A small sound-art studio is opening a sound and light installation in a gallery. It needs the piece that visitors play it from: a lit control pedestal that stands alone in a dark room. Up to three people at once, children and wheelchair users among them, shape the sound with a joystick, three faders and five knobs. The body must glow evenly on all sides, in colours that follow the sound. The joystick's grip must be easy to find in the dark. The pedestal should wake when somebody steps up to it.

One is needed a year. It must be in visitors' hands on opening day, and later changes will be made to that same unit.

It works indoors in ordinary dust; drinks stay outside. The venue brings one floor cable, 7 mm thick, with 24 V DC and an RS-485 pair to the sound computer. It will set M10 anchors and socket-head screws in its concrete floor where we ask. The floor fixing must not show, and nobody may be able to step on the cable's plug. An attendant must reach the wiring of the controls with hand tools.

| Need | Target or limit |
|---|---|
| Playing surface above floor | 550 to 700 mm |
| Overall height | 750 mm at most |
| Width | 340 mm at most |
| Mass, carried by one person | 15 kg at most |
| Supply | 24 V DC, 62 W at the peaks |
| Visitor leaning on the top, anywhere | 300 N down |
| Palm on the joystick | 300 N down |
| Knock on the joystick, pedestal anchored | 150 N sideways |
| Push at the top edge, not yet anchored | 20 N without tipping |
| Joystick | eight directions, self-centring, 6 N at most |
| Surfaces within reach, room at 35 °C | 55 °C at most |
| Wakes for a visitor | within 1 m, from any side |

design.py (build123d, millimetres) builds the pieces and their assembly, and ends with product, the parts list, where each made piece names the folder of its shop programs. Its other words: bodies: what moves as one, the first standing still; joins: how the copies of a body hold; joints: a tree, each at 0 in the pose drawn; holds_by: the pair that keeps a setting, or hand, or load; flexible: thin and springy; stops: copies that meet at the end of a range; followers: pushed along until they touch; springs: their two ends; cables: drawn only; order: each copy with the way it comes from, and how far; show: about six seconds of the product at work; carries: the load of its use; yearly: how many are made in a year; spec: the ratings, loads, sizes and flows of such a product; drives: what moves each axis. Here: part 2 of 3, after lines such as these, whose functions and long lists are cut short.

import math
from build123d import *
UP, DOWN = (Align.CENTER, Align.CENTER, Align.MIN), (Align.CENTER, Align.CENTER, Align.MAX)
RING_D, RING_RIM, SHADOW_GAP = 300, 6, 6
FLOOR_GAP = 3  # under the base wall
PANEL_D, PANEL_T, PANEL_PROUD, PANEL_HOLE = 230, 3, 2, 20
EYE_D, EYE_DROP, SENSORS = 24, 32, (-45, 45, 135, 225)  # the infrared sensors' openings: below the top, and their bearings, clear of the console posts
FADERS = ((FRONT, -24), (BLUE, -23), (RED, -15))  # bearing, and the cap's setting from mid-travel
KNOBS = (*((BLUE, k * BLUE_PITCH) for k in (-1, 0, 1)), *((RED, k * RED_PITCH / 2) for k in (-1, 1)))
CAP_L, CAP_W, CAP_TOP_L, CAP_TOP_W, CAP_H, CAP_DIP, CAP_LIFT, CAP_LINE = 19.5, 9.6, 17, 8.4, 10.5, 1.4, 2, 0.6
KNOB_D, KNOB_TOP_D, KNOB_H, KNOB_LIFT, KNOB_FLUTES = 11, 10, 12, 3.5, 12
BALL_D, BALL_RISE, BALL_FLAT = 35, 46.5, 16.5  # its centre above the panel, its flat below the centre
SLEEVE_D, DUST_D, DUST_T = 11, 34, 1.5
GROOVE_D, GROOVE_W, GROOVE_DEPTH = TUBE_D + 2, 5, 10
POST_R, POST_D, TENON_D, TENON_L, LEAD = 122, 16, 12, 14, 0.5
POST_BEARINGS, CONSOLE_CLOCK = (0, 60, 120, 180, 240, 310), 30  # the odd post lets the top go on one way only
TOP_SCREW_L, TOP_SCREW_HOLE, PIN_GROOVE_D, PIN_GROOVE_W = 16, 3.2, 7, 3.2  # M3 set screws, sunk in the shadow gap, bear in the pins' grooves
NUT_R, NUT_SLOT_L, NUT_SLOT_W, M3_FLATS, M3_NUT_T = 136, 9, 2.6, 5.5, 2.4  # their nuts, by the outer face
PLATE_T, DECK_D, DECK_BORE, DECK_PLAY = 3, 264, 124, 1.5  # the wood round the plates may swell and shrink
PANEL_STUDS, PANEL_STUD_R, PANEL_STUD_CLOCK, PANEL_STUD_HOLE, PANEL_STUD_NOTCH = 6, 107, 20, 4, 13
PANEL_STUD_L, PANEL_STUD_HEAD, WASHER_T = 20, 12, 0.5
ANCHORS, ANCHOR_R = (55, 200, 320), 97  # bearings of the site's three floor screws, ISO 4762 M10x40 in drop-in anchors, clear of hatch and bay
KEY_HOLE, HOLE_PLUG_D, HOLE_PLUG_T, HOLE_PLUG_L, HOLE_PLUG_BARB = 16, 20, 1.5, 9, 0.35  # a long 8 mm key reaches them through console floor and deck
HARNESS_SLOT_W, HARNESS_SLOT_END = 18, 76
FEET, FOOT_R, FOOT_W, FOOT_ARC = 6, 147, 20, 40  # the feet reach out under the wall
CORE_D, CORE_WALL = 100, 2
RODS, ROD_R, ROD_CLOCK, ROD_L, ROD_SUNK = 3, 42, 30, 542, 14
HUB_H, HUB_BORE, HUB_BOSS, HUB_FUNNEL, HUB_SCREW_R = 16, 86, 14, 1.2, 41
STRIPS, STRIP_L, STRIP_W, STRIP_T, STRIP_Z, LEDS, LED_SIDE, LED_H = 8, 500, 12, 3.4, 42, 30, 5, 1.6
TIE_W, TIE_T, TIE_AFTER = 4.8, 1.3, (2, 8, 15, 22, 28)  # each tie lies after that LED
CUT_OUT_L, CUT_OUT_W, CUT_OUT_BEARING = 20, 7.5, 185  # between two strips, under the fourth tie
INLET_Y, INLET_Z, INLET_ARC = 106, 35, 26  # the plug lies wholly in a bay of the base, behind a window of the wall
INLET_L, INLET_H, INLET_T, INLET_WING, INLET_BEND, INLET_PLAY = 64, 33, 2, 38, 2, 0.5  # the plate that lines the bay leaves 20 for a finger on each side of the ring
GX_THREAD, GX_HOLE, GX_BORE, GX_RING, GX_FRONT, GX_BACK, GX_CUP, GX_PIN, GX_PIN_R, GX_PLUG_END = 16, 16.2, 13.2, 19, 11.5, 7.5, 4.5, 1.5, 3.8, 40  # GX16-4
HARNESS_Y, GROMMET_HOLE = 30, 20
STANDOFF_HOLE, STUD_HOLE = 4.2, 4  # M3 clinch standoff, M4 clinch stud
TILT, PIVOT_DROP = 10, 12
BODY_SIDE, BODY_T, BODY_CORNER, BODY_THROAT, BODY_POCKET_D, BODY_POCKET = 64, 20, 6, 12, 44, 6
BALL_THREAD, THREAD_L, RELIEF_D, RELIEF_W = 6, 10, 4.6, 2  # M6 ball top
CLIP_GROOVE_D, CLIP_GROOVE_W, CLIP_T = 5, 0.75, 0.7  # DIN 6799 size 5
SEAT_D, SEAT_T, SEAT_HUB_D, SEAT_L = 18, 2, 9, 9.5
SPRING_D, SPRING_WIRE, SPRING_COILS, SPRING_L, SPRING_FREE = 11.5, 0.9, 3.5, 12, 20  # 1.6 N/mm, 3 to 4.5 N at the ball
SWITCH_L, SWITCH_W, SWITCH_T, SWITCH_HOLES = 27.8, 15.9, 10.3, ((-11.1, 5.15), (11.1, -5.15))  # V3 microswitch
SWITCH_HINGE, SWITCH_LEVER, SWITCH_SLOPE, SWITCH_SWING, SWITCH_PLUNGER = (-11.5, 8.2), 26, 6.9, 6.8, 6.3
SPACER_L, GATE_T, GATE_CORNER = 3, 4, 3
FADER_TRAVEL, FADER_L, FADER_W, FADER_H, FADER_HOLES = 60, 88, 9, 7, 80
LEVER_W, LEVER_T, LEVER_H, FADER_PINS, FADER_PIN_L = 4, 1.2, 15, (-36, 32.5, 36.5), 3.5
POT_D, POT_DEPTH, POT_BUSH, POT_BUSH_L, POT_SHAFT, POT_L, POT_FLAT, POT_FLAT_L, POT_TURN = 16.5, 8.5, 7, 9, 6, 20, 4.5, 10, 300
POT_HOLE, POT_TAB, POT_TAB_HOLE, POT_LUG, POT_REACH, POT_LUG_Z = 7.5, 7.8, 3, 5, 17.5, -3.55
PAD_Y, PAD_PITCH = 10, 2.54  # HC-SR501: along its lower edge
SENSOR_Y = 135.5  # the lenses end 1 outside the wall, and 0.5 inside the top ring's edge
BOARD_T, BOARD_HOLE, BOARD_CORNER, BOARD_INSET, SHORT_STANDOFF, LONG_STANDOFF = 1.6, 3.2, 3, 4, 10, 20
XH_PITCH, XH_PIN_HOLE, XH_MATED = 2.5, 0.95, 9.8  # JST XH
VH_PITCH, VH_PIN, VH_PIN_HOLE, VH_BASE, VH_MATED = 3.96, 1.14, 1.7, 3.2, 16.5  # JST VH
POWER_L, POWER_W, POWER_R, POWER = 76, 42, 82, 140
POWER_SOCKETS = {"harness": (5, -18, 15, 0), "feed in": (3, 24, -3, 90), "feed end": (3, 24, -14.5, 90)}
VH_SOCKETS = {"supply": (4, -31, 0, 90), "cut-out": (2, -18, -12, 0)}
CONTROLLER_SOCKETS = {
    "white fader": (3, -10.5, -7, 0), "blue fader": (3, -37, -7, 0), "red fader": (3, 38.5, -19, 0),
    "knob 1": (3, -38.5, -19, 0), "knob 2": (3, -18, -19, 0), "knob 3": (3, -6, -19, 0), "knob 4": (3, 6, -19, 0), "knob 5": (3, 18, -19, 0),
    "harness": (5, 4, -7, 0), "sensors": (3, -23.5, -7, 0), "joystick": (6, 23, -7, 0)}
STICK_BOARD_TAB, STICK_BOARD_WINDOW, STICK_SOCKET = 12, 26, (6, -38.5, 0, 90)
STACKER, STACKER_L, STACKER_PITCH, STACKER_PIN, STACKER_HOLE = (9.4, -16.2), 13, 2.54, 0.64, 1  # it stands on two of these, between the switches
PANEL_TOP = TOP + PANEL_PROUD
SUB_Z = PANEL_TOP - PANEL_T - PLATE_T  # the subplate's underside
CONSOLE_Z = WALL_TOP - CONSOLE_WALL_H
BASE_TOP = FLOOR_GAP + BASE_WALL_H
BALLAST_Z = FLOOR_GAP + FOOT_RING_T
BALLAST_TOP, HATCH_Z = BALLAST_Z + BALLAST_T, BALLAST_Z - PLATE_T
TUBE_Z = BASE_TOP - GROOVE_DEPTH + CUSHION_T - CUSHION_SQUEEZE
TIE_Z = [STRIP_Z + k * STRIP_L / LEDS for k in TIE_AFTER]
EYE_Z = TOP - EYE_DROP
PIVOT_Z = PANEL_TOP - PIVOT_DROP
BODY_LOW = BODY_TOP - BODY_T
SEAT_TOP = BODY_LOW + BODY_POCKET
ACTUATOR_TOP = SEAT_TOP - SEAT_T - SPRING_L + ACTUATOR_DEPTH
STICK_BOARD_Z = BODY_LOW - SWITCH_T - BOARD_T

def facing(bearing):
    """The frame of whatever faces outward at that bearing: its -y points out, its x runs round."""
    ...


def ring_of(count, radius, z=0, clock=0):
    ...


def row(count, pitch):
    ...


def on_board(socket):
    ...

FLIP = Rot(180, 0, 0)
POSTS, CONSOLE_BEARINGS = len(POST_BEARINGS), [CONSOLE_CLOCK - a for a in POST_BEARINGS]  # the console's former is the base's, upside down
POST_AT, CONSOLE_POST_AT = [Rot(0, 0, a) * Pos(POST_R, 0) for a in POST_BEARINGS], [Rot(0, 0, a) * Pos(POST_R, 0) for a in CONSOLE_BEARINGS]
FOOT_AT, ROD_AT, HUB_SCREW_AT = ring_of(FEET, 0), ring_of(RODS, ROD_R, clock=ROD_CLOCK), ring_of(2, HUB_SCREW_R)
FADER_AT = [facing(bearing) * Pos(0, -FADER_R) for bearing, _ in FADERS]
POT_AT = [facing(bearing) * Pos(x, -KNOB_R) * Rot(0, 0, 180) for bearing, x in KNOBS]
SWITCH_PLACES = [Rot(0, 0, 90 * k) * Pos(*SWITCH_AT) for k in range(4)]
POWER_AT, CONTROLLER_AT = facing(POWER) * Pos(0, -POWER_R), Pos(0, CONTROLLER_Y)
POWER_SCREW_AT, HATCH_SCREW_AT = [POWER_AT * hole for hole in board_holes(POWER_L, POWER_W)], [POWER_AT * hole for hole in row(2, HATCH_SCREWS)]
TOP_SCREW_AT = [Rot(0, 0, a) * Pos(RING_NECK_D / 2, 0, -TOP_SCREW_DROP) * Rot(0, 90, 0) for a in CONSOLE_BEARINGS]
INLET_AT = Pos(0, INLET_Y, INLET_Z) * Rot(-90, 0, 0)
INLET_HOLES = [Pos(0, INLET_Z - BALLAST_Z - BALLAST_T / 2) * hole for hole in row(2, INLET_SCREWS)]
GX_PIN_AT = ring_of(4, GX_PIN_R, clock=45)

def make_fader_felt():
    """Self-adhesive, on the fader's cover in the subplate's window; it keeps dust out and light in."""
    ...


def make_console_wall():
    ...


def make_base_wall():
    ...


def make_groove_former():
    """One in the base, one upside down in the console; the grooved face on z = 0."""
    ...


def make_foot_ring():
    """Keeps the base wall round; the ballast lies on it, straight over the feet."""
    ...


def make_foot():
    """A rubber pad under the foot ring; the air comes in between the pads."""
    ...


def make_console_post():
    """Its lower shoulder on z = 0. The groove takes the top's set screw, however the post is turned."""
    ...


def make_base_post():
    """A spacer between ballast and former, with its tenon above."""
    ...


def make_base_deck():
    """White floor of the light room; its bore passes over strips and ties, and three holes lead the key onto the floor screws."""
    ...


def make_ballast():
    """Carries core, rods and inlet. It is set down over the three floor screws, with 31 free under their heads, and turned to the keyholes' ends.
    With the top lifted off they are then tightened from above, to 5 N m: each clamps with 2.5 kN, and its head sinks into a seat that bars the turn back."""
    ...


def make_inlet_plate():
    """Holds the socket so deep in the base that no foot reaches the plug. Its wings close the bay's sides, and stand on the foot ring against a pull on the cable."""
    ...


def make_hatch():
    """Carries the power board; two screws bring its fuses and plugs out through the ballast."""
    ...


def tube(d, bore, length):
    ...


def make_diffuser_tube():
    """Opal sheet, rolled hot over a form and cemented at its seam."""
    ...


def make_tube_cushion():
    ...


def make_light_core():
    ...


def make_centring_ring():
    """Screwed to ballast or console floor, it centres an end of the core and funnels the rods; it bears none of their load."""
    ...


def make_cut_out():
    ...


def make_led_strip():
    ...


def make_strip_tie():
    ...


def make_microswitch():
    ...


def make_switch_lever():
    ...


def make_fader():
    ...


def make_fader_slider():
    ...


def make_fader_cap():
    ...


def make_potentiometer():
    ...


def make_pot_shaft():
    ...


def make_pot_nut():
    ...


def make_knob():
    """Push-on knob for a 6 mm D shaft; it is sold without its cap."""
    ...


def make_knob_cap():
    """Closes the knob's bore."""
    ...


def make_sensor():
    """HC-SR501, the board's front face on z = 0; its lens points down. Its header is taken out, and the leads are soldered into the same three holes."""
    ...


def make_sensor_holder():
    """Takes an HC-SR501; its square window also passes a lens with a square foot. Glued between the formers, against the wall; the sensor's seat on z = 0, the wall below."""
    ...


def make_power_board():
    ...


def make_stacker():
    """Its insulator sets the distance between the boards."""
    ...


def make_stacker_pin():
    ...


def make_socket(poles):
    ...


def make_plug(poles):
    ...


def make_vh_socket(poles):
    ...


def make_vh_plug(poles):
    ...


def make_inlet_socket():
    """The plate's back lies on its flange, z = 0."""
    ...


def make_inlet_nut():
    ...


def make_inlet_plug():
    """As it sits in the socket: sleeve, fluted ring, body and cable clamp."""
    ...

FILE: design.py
# ================================================================ Standard parts

def make_screw(d, length, head_d, head_h, key, sunk=False, point=0.0):
    """Cap, button, pan or countersunk head; the shank points to -z."""
    tip = [(0.1, -length), (d / 2, point - length)] if point else [(0.38 * d, -length), (d / 2, 0.12 * d - length)]
    if sunk:
        head, top = [(d / 2, -head_h), (head_d / 2, 0)], 0
    else:
        edge = 0.1 * d if head_h >= d else 0.55 * head_h
        head, top = [(d / 2, 0), (head_d / 2, 0), (head_d / 2, head_h - edge), (head_d / 2 - edge, head_h)], head_h
    with BuildPart() as screw:
        with BuildSketch(Plane.XZ):
            Polygon((0, -length), *tip, *head, (0, top), align=None)
        revolve(axis=Axis.Z)
        with BuildSketch(Plane.XY.offset(top)):
            RegularPolygon(key / 2, 6, major_radius=False)
        extrude(amount=-0.55 * head_h, mode=Mode.SUBTRACT)
    return screw.part


def hexagon(flats, z, height):
    with BuildPart() as part:
        with Locations((0, 0, z)):
            Cylinder(0.58 * flats, height, align=UP)
        chamfer(part.faces().sort_by(Axis.Z)[-1].edges(), 0.06 * flats)
        with BuildSketch(Plane.XY.offset(z)):
            RegularPolygon(flats / 2, 6, major_radius=False)
        extrude(amount=height, mode=Mode.INTERSECT)
    return part.part


def make_nut(d, flats, height, collar=0.0):
    with BuildPart() as nut:
        add(hexagon(flats, 0, height))
        if collar:  # round a nylon ring
            Cylinder(0.47 * flats, height + collar, align=UP)
        Hole(d / 2)
    return nut.part


def make_top_screw():
    with BuildPart() as screw:
        Cylinder(1.5, TOP_SCREW_L, align=DOWN)
        chamfer(screw.edges().group_by(Axis.Z)[0], 0.36)
        with BuildSketch():
            RegularPolygon(0.75, 6, major_radius=False)
        extrude(amount=-2, mode=Mode.SUBTRACT)
    return screw.part


def make_panel_stud():
    """Its head is as thick as the subplate, so the nut clamps it on the ledge and doesn't pull on the bond."""
    with BuildPart() as stud:
        Cylinder(1.5, PANEL_STUD_L, align=DOWN)
        chamfer(stud.edges().group_by(Axis.Z)[0], 0.36)
        Cylinder(PANEL_STUD_HEAD / 2, PLATE_T, align=UP)
    return stud.part


def make_rod_nut():
    with BuildPart() as nut:
        add(hexagon(10, 0, 6))
        Cylinder(7.1, 1.1, align=UP)  # serrated flange
        Hole(3)
    return nut.part


def make_clinch_stud():
    with BuildPart() as stud:
        Cylinder(STUD_HOLE / 2, 12, align=UP)
        chamfer(stud.edges().group_by(Axis.Z)[-1], 0.48)
    return stud.part


def make_tie_rod():
    with BuildPart() as rod:
        Cylinder(3, ROD_L, align=DOWN)
        chamfer(rod.edges().filter_by(GeomType.CIRCLE), 0.6)
    return rod.part


def make_e_clip():
    with BuildPart() as clip:
        with BuildSketch():
            Circle(5.5)
            Circle(CLIP_GROOVE_D / 2, mode=Mode.SUBTRACT)
            Polygon((0, -2.05), (1.5, -2.05), (6, -3), (6, 3), (1.5, 2.05), (0, 2.05), align=None, mode=Mode.SUBTRACT)
            with PolarLocations(2.9, 2, 118, 248):
                SlotOverall(3.6, 2, rotation=90, mode=Mode.SUBTRACT)
        extrude(amount=CLIP_T)
    return clip.part


def make_standoff(length):
    return tube(STANDOFF_HOLE, 3, length)


def make_gate_spacer():
    return tube(6, BOARD_HOLE, SPACER_L)


def make_grommet():
    with BuildPart() as grommet:
        with Locations((0, 0, 1), (0, 0, -PLATE_T - 1)):
            Cylinder(12.5, 2)
        fillet(grommet.edges(), 0.8)
        Cylinder(GROMMET_HOLE / 2, PLATE_T, align=DOWN)
        Hole(7.5)
        fillet(grommet.edges().filter_by(GeomType.CIRCLE).filter_by(lambda e: abs(e.radius - 7.5) < 0.01), 0.4)
    return grommet.part


def make_hole_plug():
    """Keeps the light out of the console; drawn as it sits, its barbs behind the sheet."""
    shank, wall = (KEY_HOLE - 0.1) / 2, 1.1
    with BuildPart() as plug:
        with BuildSketch(Plane.XZ):
            Polygon((0, 0), (shank - wall, 0), (shank - wall, -HOLE_PLUG_L), (shank - LEAD, -HOLE_PLUG_L), (KEY_HOLE / 2 + HOLE_PLUG_BARB, -PLATE_T - LEAD), (shank, -PLATE_T), (shank, 0),
                    (HOLE_PLUG_D / 2, 0), (HOLE_PLUG_D / 2, HOLE_PLUG_T), (0, HOLE_PLUG_T), align=None)
        revolve(axis=Axis.Z)
        with Locations(*ring_of(6, shank, -0.8)):  # slots between the fingers
            Box(shank, 1.8, HOLE_PLUG_L, align=DOWN, mode=Mode.SUBTRACT)
    return plug.part


# ================================================================ Places in the product

STICK = Pos(0, 0, PIVOT_Z)
SENSOR_AT = [facing(a) * Pos(0, -SENSOR_Y, EYE_Z) * Rot(-90, 0, 0) for a in SENSORS]
POWER_BOARD = Pos(0, 0, HATCH_Z + SHORT_STANDOFF) * POWER_AT
CONTROLLER_BOARD = Pos(0, 0, SUB_Z + PLATE_T - LONG_STANDOFF) * CONTROLLER_AT * Rot(0, 180, 0)
STICK_BOARD = STICK * Pos(0, 0, STICK_BOARD_Z)
SWITCHES = [STICK * Pos(0, 0, BODY_LOW - SWITCH_T) * p for p in SWITCH_PLACES]
FADER_BODIES, POTS = [Pos(0, 0, SUB_Z) * p for p in FADER_AT], [Pos(0, 0, SUB_Z) * p for p in POT_AT]
SLIDERS = [p * Pos(x, 0) for p, (_, x) in zip(FADER_BODIES, FADERS)]
CAPS = [p * Pos(0, 0, PLATE_T + PANEL_T + CAP_LIFT) for p in SLIDERS]
KNOB_PLACES = [Pos(0, 0, PANEL_TOP + KNOB_LIFT) * p for p in POT_AT]
STRIP_BEARINGS = [POWER + 180 - (k + 0.5) * 360 / STRIPS for k in range(STRIPS)]  # the chain begins and ends opposite the power board
STRIP_AT = [Rot(0, 0, bearing) * Pos(0, 0, STRIP_Z) for bearing in STRIP_BEARINGS]
CUT_OUT_AT = Rot(0, 0, CUT_OUT_BEARING) * Pos(0, 0, TIE_Z[3] - CUT_OUT_L / 2)
VH_AT = {name: POWER_BOARD * on_board(s) for name, s in VH_SOCKETS.items()}
SOCKETS = {  # board, poles, place
    **{"power " + name: ("Power board-1", s[0], POWER_BOARD * on_board(s)) for name, s in POWER_SOCKETS.items()},
    **{name: ("Controller board-1", s[0], CONTROLLER_BOARD * on_board(s)) for name, s in CONTROLLER_SOCKETS.items()},
    "on joystick": ("Joystick board-1", STICK_SOCKET[0], STICK_BOARD * on_board(STICK_SOCKET))}
POLES = sorted({poles for _, poles, _ in SOCKETS.values()})


def sockets_of(poles):
    return [place for _, n, place in SOCKETS.values() if n == poles]


def connector(kind, name):
    """The copy's name of a socket or its plug."""
    poles = SOCKETS[name][1]
    return f"{kind} {poles} pole-{[k for k, s in SOCKETS.items() if s[1] == poles].index(name) + 1}"


def connectors(kind, board):
    return [connector(kind, name) for name, s in SOCKETS.items() if s[0] == board]


def copies(piece, last, first=1):
    return [f"{piece}-{k}" for k in range(first, last + 1)]


def point(place, x=0.0, y=0.0, z=0.0):
    return (place * Pos(x, y, z)).position


def listed(v):
    return [round(c, 3) for c in v]


# ================================================================ Cables

WIRE_D, STRIP_WIRE_D, HARNESS_D, CABLE_D = 1.2, 1.8, 4.5, 7
LEAD_Z, LAYER, CORE_Z = 573, 1.3, 47  # the top layer of the console's leads, the step to the next, and the lowest of the supply's cores
FEED_R, FEED_Z = 88, 54  # the strips' feeds in the base
JUMPER_X, JUMPER_Y, JUMPER_R = 7, 6, 108  # the sensors' jumpers, between the console posts and the long key's way
LOOP_R, LOOP_Z, LOOP_TURNS, LOOP_PITCH = 24, 100, 4, 96  # the harness's slack in the core
COLOURS = ("red plastic", "white plastic", "black plastic", "green plastic", "yellow plastic", "blue plastic")


def cable(d, finish, *corner_points):
    """Straight runs from corner to corner, with bends of three and a half diameters."""
    p = [Vector(c) for c in corner_points]
    ways = [(b - a).normalized() for a, b in zip(p, p[1:])]
    through = [(p[0], ways[0])]
    for corner, a, b in zip(p[1:], ways, ways[1:]):
        half = math.radians(a.get_angle(b)) / 2
        r = 3.5 * d
        through += [(corner - a * r * math.tan(half), a), (corner + (b - a).normalized() * r * (1 / math.cos(half) - 1), (a + b).normalized()), (corner + b * r * math.tan(half), b)]
    through.append((p[-1], ways[-1]))
    return {"d": d, "finish": finish, "through": [["frame", listed(at), listed(way)] for at, way in through]}


def level(v, z):
    return Vector(v.X, v.Y, z)


def mouth(name, pole=None):
    """Where a wire, or a whole lead, leaves that plug."""
    _, poles, place = SOCKETS[name]
    return point(place, 0 if pole is None else (pole - (poles - 1) / 2) * XH_PITCH, -0.5, XH_MATED)


def vh_mouth(name, pole):
    return point(VH_AT[name] * row(VH_SOCKETS[name][0], VH_PITCH)[pole], 0, -1.5, VH_MATED)


def control_wires(name, lugs, layers, via=()):
    """Three wires from a potentiometer's lugs, down to their layers and up into their plug; they reach no other."""
    return [cable(WIRE_D, COLOURS[k], lug, level(lug, z), *[(x, y, z) for x, y in via], level(mouth(name, k), z), mouth(name, k))
            for k, (lug, z) in enumerate(zip(lugs, [LEAD_Z - layer * LAYER for layer in layers]))]


def joystick_wire(k):
    """Over the edge of the switch board, and along it to the controller."""
    start, end, out, z = mouth("on joystick", k), mouth("joystick", k), -BODY_SIDE / 2 - STICK_BOARD_TAB - 4, LEAD_Z - (9 - k) * LAYER
    return cable(WIRE_D, COLOURS[(0, 2, 1, 3, 4, 5)[k]], start, start + Vector(0, 0, 6), (out, start.Y, start.Z + 6), (out, start.Y, z), (out, 36, z), level(end, z), end)


def sensor_wire(k):
    """From the first sensor, in a bow along the wall, which lets the top lift 180."""
    end, x, z = mouth("sensors", k), (k - 1) * PAD_PITCH, LEAD_Z - (6 + k) * LAYER
    return cable(WIRE_D, COLOURS[(0, 4, 2)[k]], point(SENSOR_AT[0], x, PAD_Y, BOARD_T), point(SENSOR_AT[0], x, PAD_Y, 38 - x), (98 + x, -30, z), (100, 30, z), (60, 84, z), level(end, z), end)


def sensor_jumper(k):
    """From sensor k to the next; its three cores are drawn as one."""
    start, end = [[point(SENSOR_AT[j], x, JUMPER_Y, z) for z in (BOARD_T, SENSOR_Y - JUMPER_R)] for j, x in ((k, JUMPER_X), (k + 1, -JUMPER_X))]
    return cable(STRIP_WIRE_D, COLOURS[1], *start, *[point(Rot(0, 0, SENSORS[k] + a), JUMPER_R, 0, EYE_Z - JUMPER_Y) for a in (18, 36, 54, 72)], *reversed(end))


def fader_pins(k):
    return [point(FADER_BODIES[k], x, 0, -FADER_H - FADER_PIN_L) for x in FADER_PINS]


def pot_lugs(k):
    return [point(POTS[k] * p, 0, 1 - POT_REACH, POT_LUG_Z - 0.25) for p in row(3, POT_LUG)]


def strip_feed(name, k, arch):
    """Half round the core at that height, inside the floor screws, so that the hatch comes down; its three cores are drawn as one."""
    step = 360 / STRIPS
    bearings = [POWER + step * (j + 0.5) for j in range(round((STRIP_BEARINGS[k] - POWER) % 360 / step - 0.5), 0, -1)]
    return cable(STRIP_WIRE_D, COLOURS[0], point(STRIP_AT[k], CORE_D / 2 + STRIP_T, 0, 3), *[point(Rot(0, 0, a), FEED_R, 0, arch) for a in bearings], level(mouth(name), arch), mouth(name))


def strip_jumper(k):
    """From strip k to the next, above and below in turn; its three cores are drawn as one."""
    r, z = CORE_D / 2 + STRIP_T / 2, 3 if k % 2 else STRIP_L - 3
    edge, step = math.degrees(math.asin(STRIP_W / 2 / r)), 360 / STRIPS
    places = [STRIP_AT[k] * Rot(0, 0, -a) for a in (edge, step / 2, step - edge)]
    return {"d": STRIP_WIRE_D, "finish": COLOURS[1], "through": [["frame", listed(point(p, r, 0, z)), listed(point(p, 0, -1) - point(p))] for p in places]}


def supply_core(k):
    """From a solder cup of the inlet, over the ballast, round a loop that lets the hatch down, and into its plug from above."""
    pin, z = INLET_AT * GX_PIN_AT[(0, 1, 3, 2)[k]], CORE_Z + k * (STRIP_WIRE_D + 0.1)
    cup, end = point(pin, z=-GX_BACK - GX_CUP), vh_mouth("supply", k)
    return cable(STRIP_WIRE_D, COLOURS[(0, 2, 1, 3)[k]], cup, point(pin, z=cup.X / 2 - 26), (26, 66, z), (40, 84, z), (14, 96, z), level(end, z), end)


def cut_out_lead(k):
    """Down the core under the ties, and over the fuses to its plug."""
    start, end, z = point(CUT_OUT_AT * Rot(0, 0, 4 * k - 2), (CORE_D + STRIP_T) / 2), vh_mouth("cut-out", k), CORE_Z + k * (STRIP_WIRE_D + 0.1)
    return cable(STRIP_WIRE_D, COLOURS[1], start, level(start, z), point(Rot(0, 0, CUT_OUT_BEARING - 10), 75, 0, z), level(end, z), end)


BASE_ARCH, FLOOR_RUN, DIP_Z, RISER_Y = BASE_TOP - 8, CONSOLE_Z + 11, BALLAST_TOP - 6, HARNESS_SLOT_END - 7
CABLE_START = INLET_Y + GX_PLUG_END
SERVICE_LOOP = [(0, HARNESS_Y, LOOP_Z - 35), *[point(Rot(0, 0, 60 * k), 0, LOOP_R, LOOP_Z + k * LOOP_PITCH / 6) for k in range(6 * LOOP_TURNS + 1)], (0, HARNESS_Y, LOOP_Z + LOOP_TURNS * LOOP_PITCH + 35)]

# Supply: 24 V DC, 4 A, from the enclosed 100 W unit by the wall, over the floor cable (2 x 1 mm2 and an RS-485 pair), the keyed inlet and a keyed plug to the power board.
#   24 V rail, 2.5 A at the peaks: through the core's thermal cut-out to two 1.6 A fuses, each before a flat 3-core feed (24 V, data, 0 V) of four addressable strips.
#     Seven jumpers make one chain of the eight; the middle one carries only data and 0 V. The controller holds the light's mean to 35 W: 47 to 52 C on the core in a room of 25, and 61 at most in one of 35.
#     The cut-out opens between 65 and 75 C, so only on a fault, such as lasting full white (61 to 68 C in a room of 25); the tube then stays under 50 C, and the wires on the core are rated 105 C.
#   5 V rail, 1 A converter behind a 0.5 A resettable fuse, 0.4 A drawn: up the harness (5 V, 0 V, strip data, RS-485 A and B) to the controller board.
# Controller: faders and knobs on its eight analogue inputs, three wires each; the joystick's four switches and its LEDs by six wires; the infrared sensors by three, since they share one signal wire, each through a Schottky diode.
#   Only harness and sensor lead are unplugged to take the top away.
# There is no motor, brake or stop button; the mains outlet is switched. The floor cable is drawn only as far as the floor behind the base
CABLES = [
    cable(CABLE_D, "black rubber", (0, CABLE_START, INLET_Z), (0, CABLE_START + 15, INLET_Z), (0, CABLE_START + 70, CABLE_D / 2), (0, CABLE_START + 260, CABLE_D / 2)),
    *[supply_core(k) for k in range(4)], *[cut_out_lead(k) for k in range(2)],
    strip_feed("power feed in", 0, FEED_Z), *[strip_jumper(k) for k in range(STRIPS - 1)], strip_feed("power feed end", STRIPS - 1, FEED_Z + 2 * STRIP_WIRE_D),
    cable(HARNESS_D, "grey rubber", mouth("power harness"), level(mouth("power harness"), BASE_ARCH), (0, RISER_Y, BASE_ARCH), (0, RISER_Y, DIP_Z), (0, HARNESS_Y, DIP_Z),
          *SERVICE_LOOP, (0, HARNESS_Y, FLOOR_RUN), (66, 50, FLOOR_RUN), (44, 96, FLOOR_RUN), (-4, 104, FLOOR_RUN), level(mouth("harness"), FLOOR_RUN), mouth("harness")),
    *control_wires("white fader", fader_pins(0), (3, 4, 5), ((50, -50), (50, 36), (14, 46))),
    *control_wires("blue fader", fader_pins(1), (1, 0, 2)), *control_wires("red fader", fader_pins(2), (0, 2, 3)),
    *control_wires("knob 1", pot_lugs(0), (0, 1, 2), ((54, 36),)), *control_wires("knob 2", pot_lugs(1), (1, 1, 1)), *control_wires("knob 3", pot_lugs(2), (0, 0, 0)),
    *control_wires("knob 4", pot_lugs(3), (0, 0, 0)), *control_wires("knob 5", pot_lugs(4), (3, 2, 1), ((-46, 36),)),
    *[joystick_wire(k) for k in range(STICK_SOCKET[0])], *[sensor_wire(k) for k in range(3)], *[sensor_jumper(k) for k in range(len(SENSORS) - 1)],
]


# ================================================================ Product

def made(folder, material, finish):
    return {"folder": folder, "material": material, "finish": finish}


def bought(name, material, finish, grams, *threads):
    return {"bought": name, "material": material, "finish": finish, "grams": grams, **({"threads": list(threads)} if threads else {})}


def thread(male, d, pitch, start, end, x=0):
    return {"male": male, "d": d, "pitch": pitch, "from": [x, 0, start], "to": [x, 0, end]}


def put(names, way=None, travel=None, **more):
    step = {"put": [names] if isinstance(names, str) else names, **more}
    return {**step, "from": listed(way), "travel": travel} if way else step


ABOVE, BELOW, BEHIND = (0, 0, 1), (0, 0, -1), (0, 1, 0)
INWARD = [point(p, z=1) - point(p) for p in SENSOR_AT]
FADER_NAME, POT_NAME = "slide potentiometer 60 mm, mono, 10k linear", "rotary potentiometer 16 mm, 10k linear, D shaft 20, long M7 bush"
SWITCH_NAME, CAP_NAME, KNOB_CAP_NAME = "lever microswitch V3, lever 26 mm, 5 A 250 V, angled PCB pins", "fader cap for a 4 x 1.2 lever", "push-in cap for 11 mm knob"
STACKER_NAME, VH_POLES = f"board stacker, 2 pins 2.54 mm, {STACKER_L} mm between boards, 3 A", [s[0] for s in VH_SOCKETS.values()]
FADER_JOINTS, CAP_COPIES = ("white fader", "blue fader", "red fader"), ("White cap-1", "Blue cap-1", "Red cap-1")
KNOB_JOINTS, KNOB_CAP_COPIES = ("blue knob 1", "blue knob 2", "blue knob 3", "red knob 1", "red knob 2"), copies("Blue knob cap", 3) + copies("Red knob cap", 2)
SWITCH_JOINTS = ("front switch", "right switch", "rear switch", "left switch")

product = {
    "name": "Lit control pedestal",
    "yearly": 1,
    "pieces": {
        "Top ring": made("top_ring", "plywood", "#161213 paint"),
        "Control panel": made("control_panel", "acrylic", "#121011 plastic"),
        "Subplate": made("subplate", "aluminium 5052-H32", "aluminium"),
        "Fader felt": made("fader_felt", "felt", "black felt"),
        "Console wall": made("console_wall", "plywood", "#161213 paint"),
        "Base wall": made("base_wall", "plywood", "#161213 paint"),
        "Groove former": made("groove_former", "plywood", "#161213 paint"),
        "Top former": made("top_former", "plywood", "#161213 paint"),
        "Foot ring": made("foot_ring", "plywood", "#161213 paint"),
        "Foot": made("foot", "rubber", "black rubber"),
        "Console post": made("console_post", "aluminium 6061-T6", "aluminium"),
        "Base post": made("base_post", "beech", "beech"),
        "Console floor": made("console_floor", "aluminium 5052-H32", "white paint"),
        "Base deck": made("base_deck", "aluminium 5052-H32", "white paint"),
        "Ballast": made("ballast", "mild steel S235", "zinc steel"),
        "Inlet plate": made("inlet_plate", "steel DC01", "#161213 paint"),
        "Hatch": made("hatch", "aluminium 5052-H32", "aluminium"),
        "Diffuser tube": made("diffuser_tube", "acrylic", "#ff2850 plastic"),
        "Tube cushion": made("tube_cushion", "foam", "black foam"),
        "Light core": made("light_core", "aluminium 6063-T6", "white paint"),
        "Centring ring": made("centring_ring", "ASA", "white plastic"),  # it lies in the core, which may reach 75 C before the cut-out opens
        "Sensor holder": made("sensor_holder", "PETG", "black plastic"),
        "Joystick plate": made("joystick_plate", "steel DC01", "zinc steel"),
        "Joystick body": made("joystick_body", "PC", "clear"),
        "Joystick shaft": made("joystick_shaft", "stainless steel 420", "stainless steel"),  # hardened: a knock of 150 N bends the stem with 430 MPa
        "Pivot": made("pivot", "copolyester", "clear"),
        "Light sleeve": made("light_sleeve", "acrylic", "clear"),
        "Spring seat": made("spring_seat", "acetal (POM)", "white plastic"),
        "Centring spring": made("centring_spring", "spring steel", "steel"),
        "Actuator": made("actuator", "acetal (POM)", "white plastic"),
        "Gate": made("gate", "acetal (POM)", "white plastic"),
        "Dust washer": made("dust_washer", "acrylic", "clear"),
        "Power board": made("power_board", "FR4", "green"),
        "Controller board": made("controller_board", "FR4", "green"),
        "Joystick board": made("joystick_board", "FR4", "green"),
        "LED board": made("led_board", "FR4", "white"),
        "Bubble ball": bought("arcade ball top 35 mm, clear with bubbles, M6", "acrylic", "clear", 26, thread(False, BALL_THREAD, 1, -BALL_FLAT, THREAD_L + 2 - BALL_FLAT)),  # its threaded insert is drawn as part of it
        "Microswitch": bought(SWITCH_NAME, "pbt", "black plastic", 6.1),
        "Switch lever": bought(SWITCH_NAME, "stainless steel 304", "stainless steel", 0.6),  # lever and plunger are drawn as one
        "Fader": bought(FADER_NAME, "zinc steel", "zinc steel", 7.9, *[thread(False, 3, 0.5, -1, 0, side * FADER_HOLES / 2) for side in (-1, 1)]),
        "Fader slider": bought(FADER_NAME, "pom", "black plastic", 0.5),
        "White cap": bought(CAP_NAME, "abs", "#f0dcc4 plastic", 1.5),
        "Blue cap": bought(CAP_NAME + ", blue", "abs", "#26308c plastic", 1.5),
        "Red cap": bought(CAP_NAME + ", red", "abs", "#c81414 plastic", 1.5),
        "Potentiometer": bought(POT_NAME, "zinc steel", "zinc steel", 6.5, thread(True, POT_BUSH, 0.75, 1, POT_BUSH_L)),
        "Pot shaft": bought(POT_NAME, "aluminium", "aluminium", 1.6),
        "Pot nut": bought("panel nut M7 x 0.75 with washer", "steel", "blackened steel", 0.8, thread(False, POT_BUSH, 0.75, 0, 2.5)),
        "Knob": bought("push-on knob 11 mm for a 6 mm D shaft", "abs", "matt black plastic", 0.8),
        "Blue knob cap": bought(KNOB_CAP_NAME + ", blue", "abs", "#2c3468 plastic", 0.1),
        "Red knob cap": bought(KNOB_CAP_NAME + ", red", "abs", "#c81414 plastic", 0.1),
        "Sensor": bought("passive infrared motion sensor HC-SR501, 5 V, 100 degrees, board 32 x 24, 23 mm lens", "FR4", "white plastic", 6),  # drawn as one solid
        "LED strip": bought("addressable RGB LED strip 24 V 7.5 W, 500 x 12 x 5, 60 LEDs a metre, adhesive back", "flexible circuit", "white plastic", 30),  # one solid, curved to the core
        "Strip tie": bought("cable tie 4.8 x 430, nylon, 220 N", "pa66", "natural white nylon", 2.8),
        **{f"Socket {n} pole": bought(f"JST XH board socket, {n} poles, 3 A", "pa66", "white plastic", 0.15 * n) for n in POLES},
        **{f"Plug {n} pole": bought(f"JST XH crimp plug, {n} poles, 3 A", "pa66", "white plastic", 0.12 * n) for n in POLES},
        **{f"VH socket {n} pole": bought(f"JST VH board socket, {n} poles, 10 A", "pa66", "white plastic", 0.35 * n) for n in VH_POLES},
        **{f"VH plug {n} pole": bought(f"JST VH crimp plug, {n} poles, 10 A", "pa66", "white plastic", 0.45 * n) for n in VH_POLES},
        "Stacker": bought(STACKER_NAME, "pa66", "black plastic", 0.18),
        "Stacker pin": bought(STACKER_NAME, "brass", "brass", 0.06),
        "Cut-out": bought("bimetal thermal cut-out KSD9700, opens at 70 C, 10 A, insulated case", "pbt", "white plastic", 1.5),  # curved to the core
        "Inlet socket": bought("GX aviation connector, 16 mm panel socket, 4 pins, 125 V, 5 A", "zinc", "nickel", 11.8, thread(True, GX_THREAD, 1, 0, GX_FRONT)),  # shell, insert and pins are drawn as one
        "Inlet nut": bought("panel nut M16 x 1, 18 across flats", "brass", "nickel", 1.4, thread(False, GX_THREAD, 1, 0, 2)),
        "Inlet plug": bought("GX aviation plug GX16-4, 4 contacts, 7 mm cable, 200 V, 5 A", "zinc", "nickel", 23.6, thread(False, GX_THREAD, 1, 4.5, 13)),  # drawn as one with its ring
        "Grommet": {**bought("rubber grommet for a 20 mm hole, 20 x 15, 3 mm panel", "rubber", "black rubber", 2.2), "flexible": True},
        "Hole plug": bought("hole plug 16 mm, flat head 20, panel 0.8 to 3.2", "pa66", "white plastic", 0.95),
        "Panel stud": bought(f"flat-head bonding stud M3x{PANEL_STUD_L}", "stainless steel 304", "stainless steel", 3.8, thread(True, 3, 0.5, 0, -PANEL_STUD_L)),
        "Gate spacer": bought("round spacer M3 x 3, bore 3.2, outside 6, nylon", "pa6", "natural white nylon", 0.07),
        "Rod nut": bought("serrated flange nut M6, DIN 6923", "steel", "zinc steel", 3.3, thread(False, 6, 1, 0, 6)),
        "Tie rod": bought(f"aluminium threaded rod M6x{ROD_L}", "aluminium 6061-T6", "aluminium", 33, thread(True, 6, 1, 0, -ROD_L)),  # it grows with the core; set in the ballast with threadlocker
        "Short standoff": {"bought": f"STANDOFF M3x{SHORT_STANDOFF}"},
        "Long standoff": {"bought": f"STANDOFF M3x{LONG_STANDOFF}"},
        "Clinch stud": {"bought": "STUD M4x12"},
        "Stud nut": {"bought": "ISO10511 M4"},
        "E-clip": {"bought": "DIN6799 5"},
        "Top screw": {"bought": f"ISO4026 M3x{TOP_SCREW_L}", "finish": "blackened steel"},
        "Top nut": {"bought": "ISO4032 M3"},
        "Panel nut": {"bought": "ISO10511 M3"},
        "Panel washer": {"bought": "ISO7089 M3"},
        "Console screw": {"bought": "ISO4762 M4x12"},
        "Hatch screw": {"bought": "ISO7380 M4x10"},
        "Base screw": {"bought": "ISO4762 M4x50"},
        "Ring screw": {"bought": "ISO4762 M4x20"},
        "Inlet screw": {"bought": "ISO7380 M4x10", "finish": "blackened steel"},
        "Switch screw": {"bought": "ISO4762 M3x25"},
        "Body screw": {"bought": "ISO7380 M3x8"},
        "Board screw": {"bought": "ISO7380 M3x5"},
        "Fader screw": {"bought": "ISO10642 M3x6"},
        "Subplate screw": {"bought": "WOOD 3x12"},
        "Sensor screw": {"bought": "TAPPING 1.7x6"},
    },
    "bodies": {
        "frame": [],
        "stick": ["Joystick shaft-1", "Pivot-1", "Light sleeve-1", "Bubble ball-1", "Actuator-1", "E-clip-1", "Centring spring-1"],
        "spring seat": ["Spring seat-1"],
        "dust washer": ["Dust washer-1"],
        **{name: [f"Switch lever-{k + 1}"] for k, name in enumerate(SWITCH_JOINTS)},
        **{name: [f"Fader slider-{k + 1}", CAP_COPIES[k]] for k, name in enumerate(FADER_JOINTS)},
        **{name: [f"Pot shaft-{k + 1}", f"Knob-{k + 1}", KNOB_CAP_COPIES[k]] for k, name in enumerate(KNOB_JOINTS)},
    },

    "joins": [
        ["Base wall-1", "Groove former-1", "glue"], ["Base wall-1", "Foot ring-1", "glue"], *[[p, "Groove former-1", "glue"] for p in copies("Base post", POSTS)],
        *[[foot, "Foot ring-1", "glue"] for foot in copies("Foot", FEET)],
        *[["Console wall-1", inner, "glue"] for inner in ("Groove former-2", "Top former-1", *copies("Sensor holder", len(SENSORS)))],
        *[[holder, "Groove former-2", "glue"] for holder in copies("Sensor holder", len(SENSORS))],
        *[[p, "Groove former-2", "glue"] for p in copies("Console post", POSTS)],
        *[[f"Tube cushion-{k}", f"Groove former-{k}", "glue"] for k in (1, 2)],
        *[[nut, "Top ring-1", "glue"] for nut in copies("Top nut", POSTS)], *[[stud, "Control panel-1", "glue"] for stud in copies("Panel stud", PANEL_STUDS)],
        *[[strip, "Light core-1", "glue"] for strip in copies("LED strip", STRIPS)], ["Cut-out-1", "Light core-1", "glue"],
        *[[tie, "LED strip-1", "tie"] for tie in copies("Strip tie", len(TIE_AFTER))],  # each tie goes round all eight strips
        *[[piece, "Console floor-1", "snap"] for piece in ("Grommet-1", *copies("Hole plug", len(ANCHORS)))], *[[f"Fader felt-{k}", f"Fader-{k}", "glue"] for k in (1, 2, 3)],
        *[[stud, "Subplate-1", "press"] for stud in copies("Clinch stud", 4)], *[[s, "Subplate-1", "press"] for s in copies("Long standoff", 4)], *[[s, "Hatch-1", "press"] for s in copies("Short standoff", 4)],
        *[[switch, "Joystick board-1", "solder"] for switch in copies("Microswitch", 4)], *[[s, board, "solder"] for s in copies("Stacker pin", 4) for board in ("Joystick board-1", "LED board-1")],
        *[[f"VH socket {n} pole-1", "Power board-1", "solder"] for n in VH_POLES], *[[f"VH plug {n} pole-1", f"VH socket {n} pole-1", "press"] for n in VH_POLES],
        *[[connector("Socket", name), s[0], "solder"] for name, s in SOCKETS.items()],
        *[[connector("Plug", name), connector("Socket", name), "press"] for name in SOCKETS],  # they hold by their contacts and a friction ramp
        *[[cap, f"Fader slider-{k + 1}", "press"] for k, cap in enumerate(CAP_COPIES)],
        *[[f"Knob-{k + 1}", other, "press"] for k, cap in enumerate(KNOB_CAP_COPIES) for other in (f"Pot shaft-{k + 1}", cap)],
    ],
    "joints": [
        # The square gate lets the stick tip both ways at once, 14 degrees into a corner, and the shaft spins freely
        {"name": "stick", "type": "ball", "on": "frame", "moves": "stick", "at": [0, 0, PIVOT_Z], "axis": [0, 0, 1], "range": {"tilt": [-TILT, TILT], "lean": [-TILT, TILT]}},
        {"name": "spring seat", "type": "slide", "on": "stick", "moves": "spring seat", "at": [0, 0, PIVOT_Z + SEAT_TOP], "axis": [0, 0, -1], "range": [0, SEAT_TOP - SEAT_T - ACTUATOR_TOP]},
        {"name": "dust washer", "type": "slide", "on": "stick", "moves": "dust washer", "at": [0, 0, PANEL_TOP], "axis": [0, 0, 1], "range": [0, BALL_RISE - BALL_FLAT - DUST_T]},
        *[{"name": name, "type": "hinge", "on": "frame", "moves": name, "at": listed(point(place, *SWITCH_HINGE, SWITCH_T / 2)), "axis": [0, 0, -1], "range": [0, SWITCH_SWING]}
          for name, place in zip(SWITCH_JOINTS, SWITCHES)],
        *[{"name": name, "type": "slide", "on": "frame", "moves": name, "at": listed(point(place)), "axis": listed(point(place, 1) - point(place)),
           "range": [-FADER_TRAVEL / 2 - x, FADER_TRAVEL / 2 - x], "holds_by": [f"Fader slider-{k + 1}", f"Fader-{k + 1}"]}
          for k, (name, place, (_, x)) in enumerate(zip(FADER_JOINTS, SLIDERS, FADERS))],
        *[{"name": name, "type": "hinge", "on": "frame", "moves": name, "at": listed(point(place)), "axis": [0, 0, -1], "range": [-POT_TURN / 2, POT_TURN / 2],
           "holds_by": [f"Pot shaft-{k + 1}", f"Potentiometer-{k + 1}"]} for k, (name, place) in enumerate(zip(KNOB_JOINTS, POTS))],
    ],
    "stops": [{"joint": f"stick.{way}", "at": side * TILT, "between": ["Actuator-1", "Gate-1"]} for way in ("tilt", "lean") for side in (-1, 1)],
    "followers": [
        {"joint": "dust washer", "between": ["Dust washer-1", "Control panel-1"], "toward": -1},
        {"joint": "spring seat", "between": ["Spring seat-1", "Joystick body-1"], "toward": -1},
        *[{"joint": name, "between": [f"Switch lever-{k + 1}", "Actuator-1"], "toward": -1} for k, name in enumerate(SWITCH_JOINTS)],
    ],
    "springs": [{"copy": "Centring spring-1", "from": ["stick", [0, 0, PIVOT_Z + SEAT_TOP - SEAT_T - SPRING_L]], "to": ["spring seat", [0, 0, PIVOT_Z + SEAT_TOP - SEAT_T]]}],
    "drives": [],  # every axis is moved by hand
    "cables": CABLES,
    "order": [
        put("Foot ring-1"), put(copies("Foot", FEET), BELOW, 10), put("Ballast-1", ABOVE, 20),
        {"group": "base shell", "steps": [put("Groove former-1"), put(copies("Base post", POSTS), BELOW, 20), put("Base wall-1", BELOW, 80), put("Tube cushion-1", ABOVE, 20)]},
        put("@base shell", ABOVE, 80),
        {"group": "inlet", "steps": [put("Inlet plate-1"), put("Inlet socket-1", (0, -1, 0), 20), put("Inlet nut-1", BEHIND, 40)]},
        put("@inlet", BEHIND, 60), put(copies("Inlet screw", 2), BEHIND, 55),
        put("Centring ring-1", ABOVE, 60), put(copies("Ring screw", 2), ABOVE, 30), put(copies("Tie rod", RODS), ABOVE, 60),
        {"group": "light", "steps": [
            put("Light core-1"), *[put(f"LED strip-{k + 1}", point(p, 1) - point(p), 20) for k, p in enumerate(STRIP_AT)], put("Cut-out-1", point(CUT_OUT_AT, 1) - point(CUT_OUT_AT), 20),
            put(copies("Strip tie", len(TIE_AFTER)), in_place="tied")]},
        put("@light", ABOVE, ROD_L),
        {"group": "hatch", "steps": [
            put("Hatch-1"), put(copies("Short standoff", 4), BELOW, 15),
            {"group": "power", "steps": [put("Power board-1"), put([*[f"VH socket {n} pole-1" for n in VH_POLES], *connectors("Socket", "Power board-1")], ABOVE, 15)]},
            put("@power", ABOVE, 30), put(copies("Board screw", 4), ABOVE, 25), put([*[f"VH plug {n} pole-1" for n in VH_POLES], *connectors("Plug", "Power board-1")], ABOVE, 20)]},
        put("@hatch", BELOW, 50), put(copies("Hatch screw", 2), BELOW, 20),
        put("Base deck-1", ABOVE, 500), put(copies("Base screw", POSTS), ABOVE, 60), put("Diffuser tube-1", ABOVE, 500),
        {"group": "console", "steps": [
            put("Groove former-2"), put(copies("Console post", POSTS), ABOVE, 20), put(copies("Sensor holder", len(SENSORS)), ABOVE, 30), put("Top former-1", ABOVE, 20), put("Console wall-1", ABOVE, 60),
            put("Tube cushion-2", BELOW, 20),
            *[step for k, way in enumerate(INWARD) for step in (put(f"Sensor-{k + 1}", way, 50), put(copies("Sensor screw", 2 * k + 2, 2 * k + 1), way, 40))],
            {"group": "floor", "steps": [put("Console floor-1"), put("Grommet-1", ABOVE, 15), put("Centring ring-2", BELOW, 20), put(copies("Ring screw", 4, 3), BELOW, 30)]},
            put("@floor", BELOW, 40), put(copies("Console screw", POSTS), BELOW, 20)]},
        put("@console", ABOVE, 40), put(copies("Rod nut", RODS), ABOVE, 20), put(copies("Hole plug", len(ANCHORS)), ABOVE, 15),
        {"group": "top", "steps": [
            put("Subplate-1"), put(copies("Clinch stud", 4) + copies("Long standoff", 4), ABOVE, 25),
            *[put([f"Fader-{k}", f"Fader slider-{k}"], BELOW, 25) for k in (1, 2, 3)], put(copies("Fader screw", 6), ABOVE, 15), put(copies("Fader felt", 3), ABOVE, 20),
            {"group": "ring", "steps": [put("Top ring-1"), put(copies("Top nut", POSTS), BELOW, 15)]},
            put("@ring", BELOW, 60), put(copies("Subplate screw", POSTS), ABOVE, 20),
            {"group": "panel", "steps": [put("Control panel-1"), put(copies("Panel stud", PANEL_STUDS), BELOW, 10)]},
            put("@panel", ABOVE, 50), put(copies("Panel washer", PANEL_STUDS), BELOW, 15), put(copies("Panel nut", PANEL_STUDS), BELOW, 15),
            *[put([f"Potentiometer-{k}", f"Pot shaft-{k}"], BELOW, 40) for k in range(1, len(KNOBS) + 1)], put(copies("Pot nut", len(KNOBS)), ABOVE, 20),
            {"group": "joystick", "steps": [
                put("Joystick body-1"), put("Pivot-1", ABOVE, 25), put("Joystick plate-1", ABOVE, 20), put(copies("Body screw", 4), ABOVE, 20), put("Joystick shaft-1", ABOVE, 60),
                put("Spring seat-1", BELOW, 40), put("Centring spring-1", BELOW, 40), put("Actuator-1", BELOW, 40), put("E-clip-1", (-1, 0, 0), 20),
                {"group": "switches", "steps": [
                    put("Joystick board-1"), *[put([f"Microswitch-{k}", f"Switch lever-{k}"], ABOVE, 20) for k in range(1, 5)], put(connector("Socket", "on joystick"), ABOVE, 15),
                    *[put([f"Stacker-{k}", *copies("Stacker pin", 2 * k, 2 * k - 1)], ABOVE, 20) for k in (1, 2)], put("LED board-1", ABOVE, 10)]},
                put("@switches", BELOW, 40), put(copies("Gate spacer", 8), BELOW, 20), put("Gate-1", BELOW, 20), put(copies("Switch screw", 8), BELOW, 35),
                put(connector("Plug", "on joystick"), ABOVE, 35)]},
            put("@joystick", BELOW, 60), put(copies("Stud nut", 4), BELOW, 50),
            {"group": "controller", "steps": [put("Controller board-1"), put(connectors("Socket", "Controller board-1"), BELOW, 15)]},
            put("@controller", BELOW, 40), put(copies("Board screw", 8, 5), BELOW, 30), put(connectors("Plug", "Controller board-1"), BELOW, 30),
            put("Light sleeve-1", ABOVE, 50), put("Dust washer-1", ABOVE, 50), put("Bubble ball-1", ABOVE, 20),
            put(list(CAP_COPIES), ABOVE, 20), put(copies("Knob", len(KNOBS)), ABOVE, 20), put(KNOB_CAP_COPIES, ABOVE, 10)]},
        put("@top", ABOVE, 60), *[put(f"Top screw-{k + 1}", point(p, z=1) - point(p), 35) for k, p in enumerate(TOP_SCREW_AT)],
        put("Inlet plug-1", BEHIND, 45),
    ],
    "show": [
        {"light": True, "seconds": 0.5},
        {"move": {"stick.tilt": TILT, "white fader": 52}, "seconds": 1},
        {"move": {"stick.tilt": 0, "stick.lean": TILT, "blue fader": 50, "blue knob 1": 140, "blue knob 2": -120, "blue knob 3": 90}, "seconds": 1},
        {"move": {"stick.tilt": -TILT, "stick.lean": 0, "red fader": 42, "red knob 1": 140, "red knob 2": -140}, "seconds": 1},
        {"move": {"stick.tilt": 0, "stick.lean": -TILT, "white fader": 10, "blue fader": 20}, "seconds": 1},
        {"move": {"stick.tilt": TILT}, "seconds": 0.5},
        {"move": {"stick.tilt": 0, "stick.lean": 0, **{name: 0 for name in FADER_JOINTS + KNOB_JOINTS}}, "seconds": 1.2},
    ],
    "carries": [{"on": ["Top ring-1"], "newtons": 300}],  # a visitor who leans on it
    "spec": {"size": [RING_D, None, PANEL_TOP + BALL_RISE + BALL_D / 2], "grams": 11000, "volts": 24, "watts": 62,
             "loads": [{"on": "Bubble ball-1", "newtons": 150, "way": [1, 0, 0]}, {"on": "Bubble ball-1", "newtons": 300, "way": [0, 0, -1]}]},
}

if __name__ == "__main__":
    groove_former, console_post, base_post, cushion, centring_ring = make_groove_former(), make_console_post(), make_base_post(), make_tube_cushion(), make_centring_ring()
    strip, tie, felt, fader, slider, cap = make_led_strip(), make_strip_tie(), make_fader_felt(), make_fader(), make_fader_slider(), make_fader_cap()
    pot, pot_shaft, pot_nut, knob, knob_cap = make_potentiometer(), make_pot_shaft(), make_pot_nut(), make_knob(), make_knob_cap()
    switch, lever, spacer, short_standoff, long_standoff = make_microswitch(), make_switch_lever(), make_gate_spacer(), make_standoff(SHORT_STANDOFF), make_standoff(LONG_STANDOFF)
    foot, rod, rod_nut, stud, stacker, stacker_pin = make_foot(), make_tie_rod(), make_rod_nut(), make_clinch_stud(), make_stacker(), make_stacker_pin()
    stud_nut, top_nut, panel_nut = make_nut(4, 7, 3.2, 1.8), make_nut(3, M3_FLATS, M3_NUT_T), make_nut(3, M3_FLATS, M3_NUT_T, 1.6)
    panel_stud, panel_washer = make_panel_stud(), tube(7, 3.2, WASHER_T)
    socket, plug = {n: make_socket(n) for n in POLES}, {n: make_plug(n) for n in POLES}
    console_screw, base_screw, ring_screw, switch_screw = make_screw(4, 12, 7, 4, 3), make_screw(4, 50, 7, 4, 3), make_screw(4, 20, 7, 4, 3), make_screw(3, 25, 5.5, 3, 2.5)
    body_screw, board_screw, fader_screw = make_screw(3, 8, 5.7, 1.65, 2), make_screw(3, 5, 5.7, 1.65, 2), make_screw(3, 6, 6.72, 1.86, 2, sunk=True)
    sensor, sensor_holder = make_sensor(), make_sensor_holder()
    subplate_screw, sensor_screw = make_screw(3, 12, 6, 1.5, 2, sunk=True, point=3.6), make_screw(1.7, 6, 3.2, 1.4, 1.3, point=1.4)
    top_screw, button_screw, hole_plug = make_top_screw(), make_screw(4, 10, 7.6, 2.2, 2.5), make_hole_plug()
    assembly = Compound(children=[
        Pos(0, 0, BALLAST_Z) * make_ballast(),  # Ballast-1
        *[p * foot for p in FOOT_AT],  # Foot
        Pos(0, 0, FLOOR_GAP) * make_base_wall(),  # Base wall-1
        Pos(0, 0, BALLAST_Z) * make_foot_ring(),  # Foot ring-1
        Pos(0, 0, BASE_TOP) * groove_former,  # Groove former-1
        *[Pos(0, 0, BALLAST_TOP) * p * base_post for p in POST_AT],  # Base post
        Pos(0, 0, BASE_TOP - PLATE_T) * make_base_deck(),  # Base deck-1
        *[Pos(0, 0, BASE_TOP) * p * base_screw for p in POST_AT],  # Base screw
        INLET_AT * make_inlet_plate(),  # Inlet plate-1
        *[INLET_AT * Pos(0, 0, INLET_T) * p * button_screw for p in INLET_HOLES],  # Inlet screw
        INLET_AT * make_inlet_socket(),  # Inlet socket-1
        INLET_AT * Pos(0, 0, INLET_T) * make_inlet_nut(),  # Inlet nut-1
        INLET_AT * make_inlet_plug(),  # Inlet plug-1
        POWER_BOARD * make_power_board(),  # Power board-1
        VH_AT["supply"] * make_vh_socket(4),  # VH socket 4 pole-1
        VH_AT["supply"] * make_vh_plug(4),  # VH plug 4 pole-1
        VH_AT["cut-out"] * make_vh_socket(2),  # VH socket 2 pole-1
        VH_AT["cut-out"] * make_vh_plug(2),  # VH plug 2 pole-1
        Pos(0, 0, HATCH_Z) * POWER_AT * make_hatch(),  # Hatch-1
        *[Pos(0, 0, HATCH_Z) * p * FLIP * button_screw for p in HATCH_SCREW_AT],  # Hatch screw
        *[Pos(0, 0, HATCH_Z) * p * short_standoff for p in POWER_SCREW_AT],  # Short standoff
        *[Pos(0, 0, HATCH_Z + SHORT_STANDOFF + BOARD_T) * p * board_screw for p in POWER_SCREW_AT],  # Board screw
        Pos(0, 0, BALLAST_TOP) * centring_ring,  # Centring ring-1
        *[Pos(0, 0, BALLAST_TOP + HUB_H) * p * ring_screw for p in HUB_SCREW_AT],  # Ring screw
        Pos(0, 0, BALLAST_TOP) * make_light_core(),  # Light core-1
        Pos(0, 0, CONSOLE_Z) * Rot(0, 180, 0) * centring_ring,  # Centring ring-2
        *[Pos(0, 0, CONSOLE_Z - HUB_H) * p * FLIP * ring_screw for p in HUB_SCREW_AT],  # Ring screw
        *[p * strip for p in STRIP_AT],  # LED strip
        CUT_OUT_AT * make_cut_out(),  # Cut-out-1
        *[Pos(0, 0, z) * tie for z in TIE_Z],  # Strip tie
        *[Pos(0, 0, BALLAST_TOP - ROD_SUNK + ROD_L) * p * rod for p in ROD_AT],  # Tie rod
        Pos(0, 0, BASE_TOP - GROOVE_DEPTH) * cushion,  # Tube cushion-1
        Pos(0, 0, TUBE_Z) * make_diffuser_tube(),  # Diffuser tube-1
        Pos(0, 0, CONSOLE_Z + GROOVE_DEPTH) * FLIP * cushion,  # Tube cushion-2
        Pos(0, 0, CONSOLE_Z) * Rot(0, 0, CONSOLE_CLOCK) * FLIP * groove_former,  # Groove former-2
        Pos(0, 0, CONSOLE_Z) * make_console_wall(),  # Console wall-1
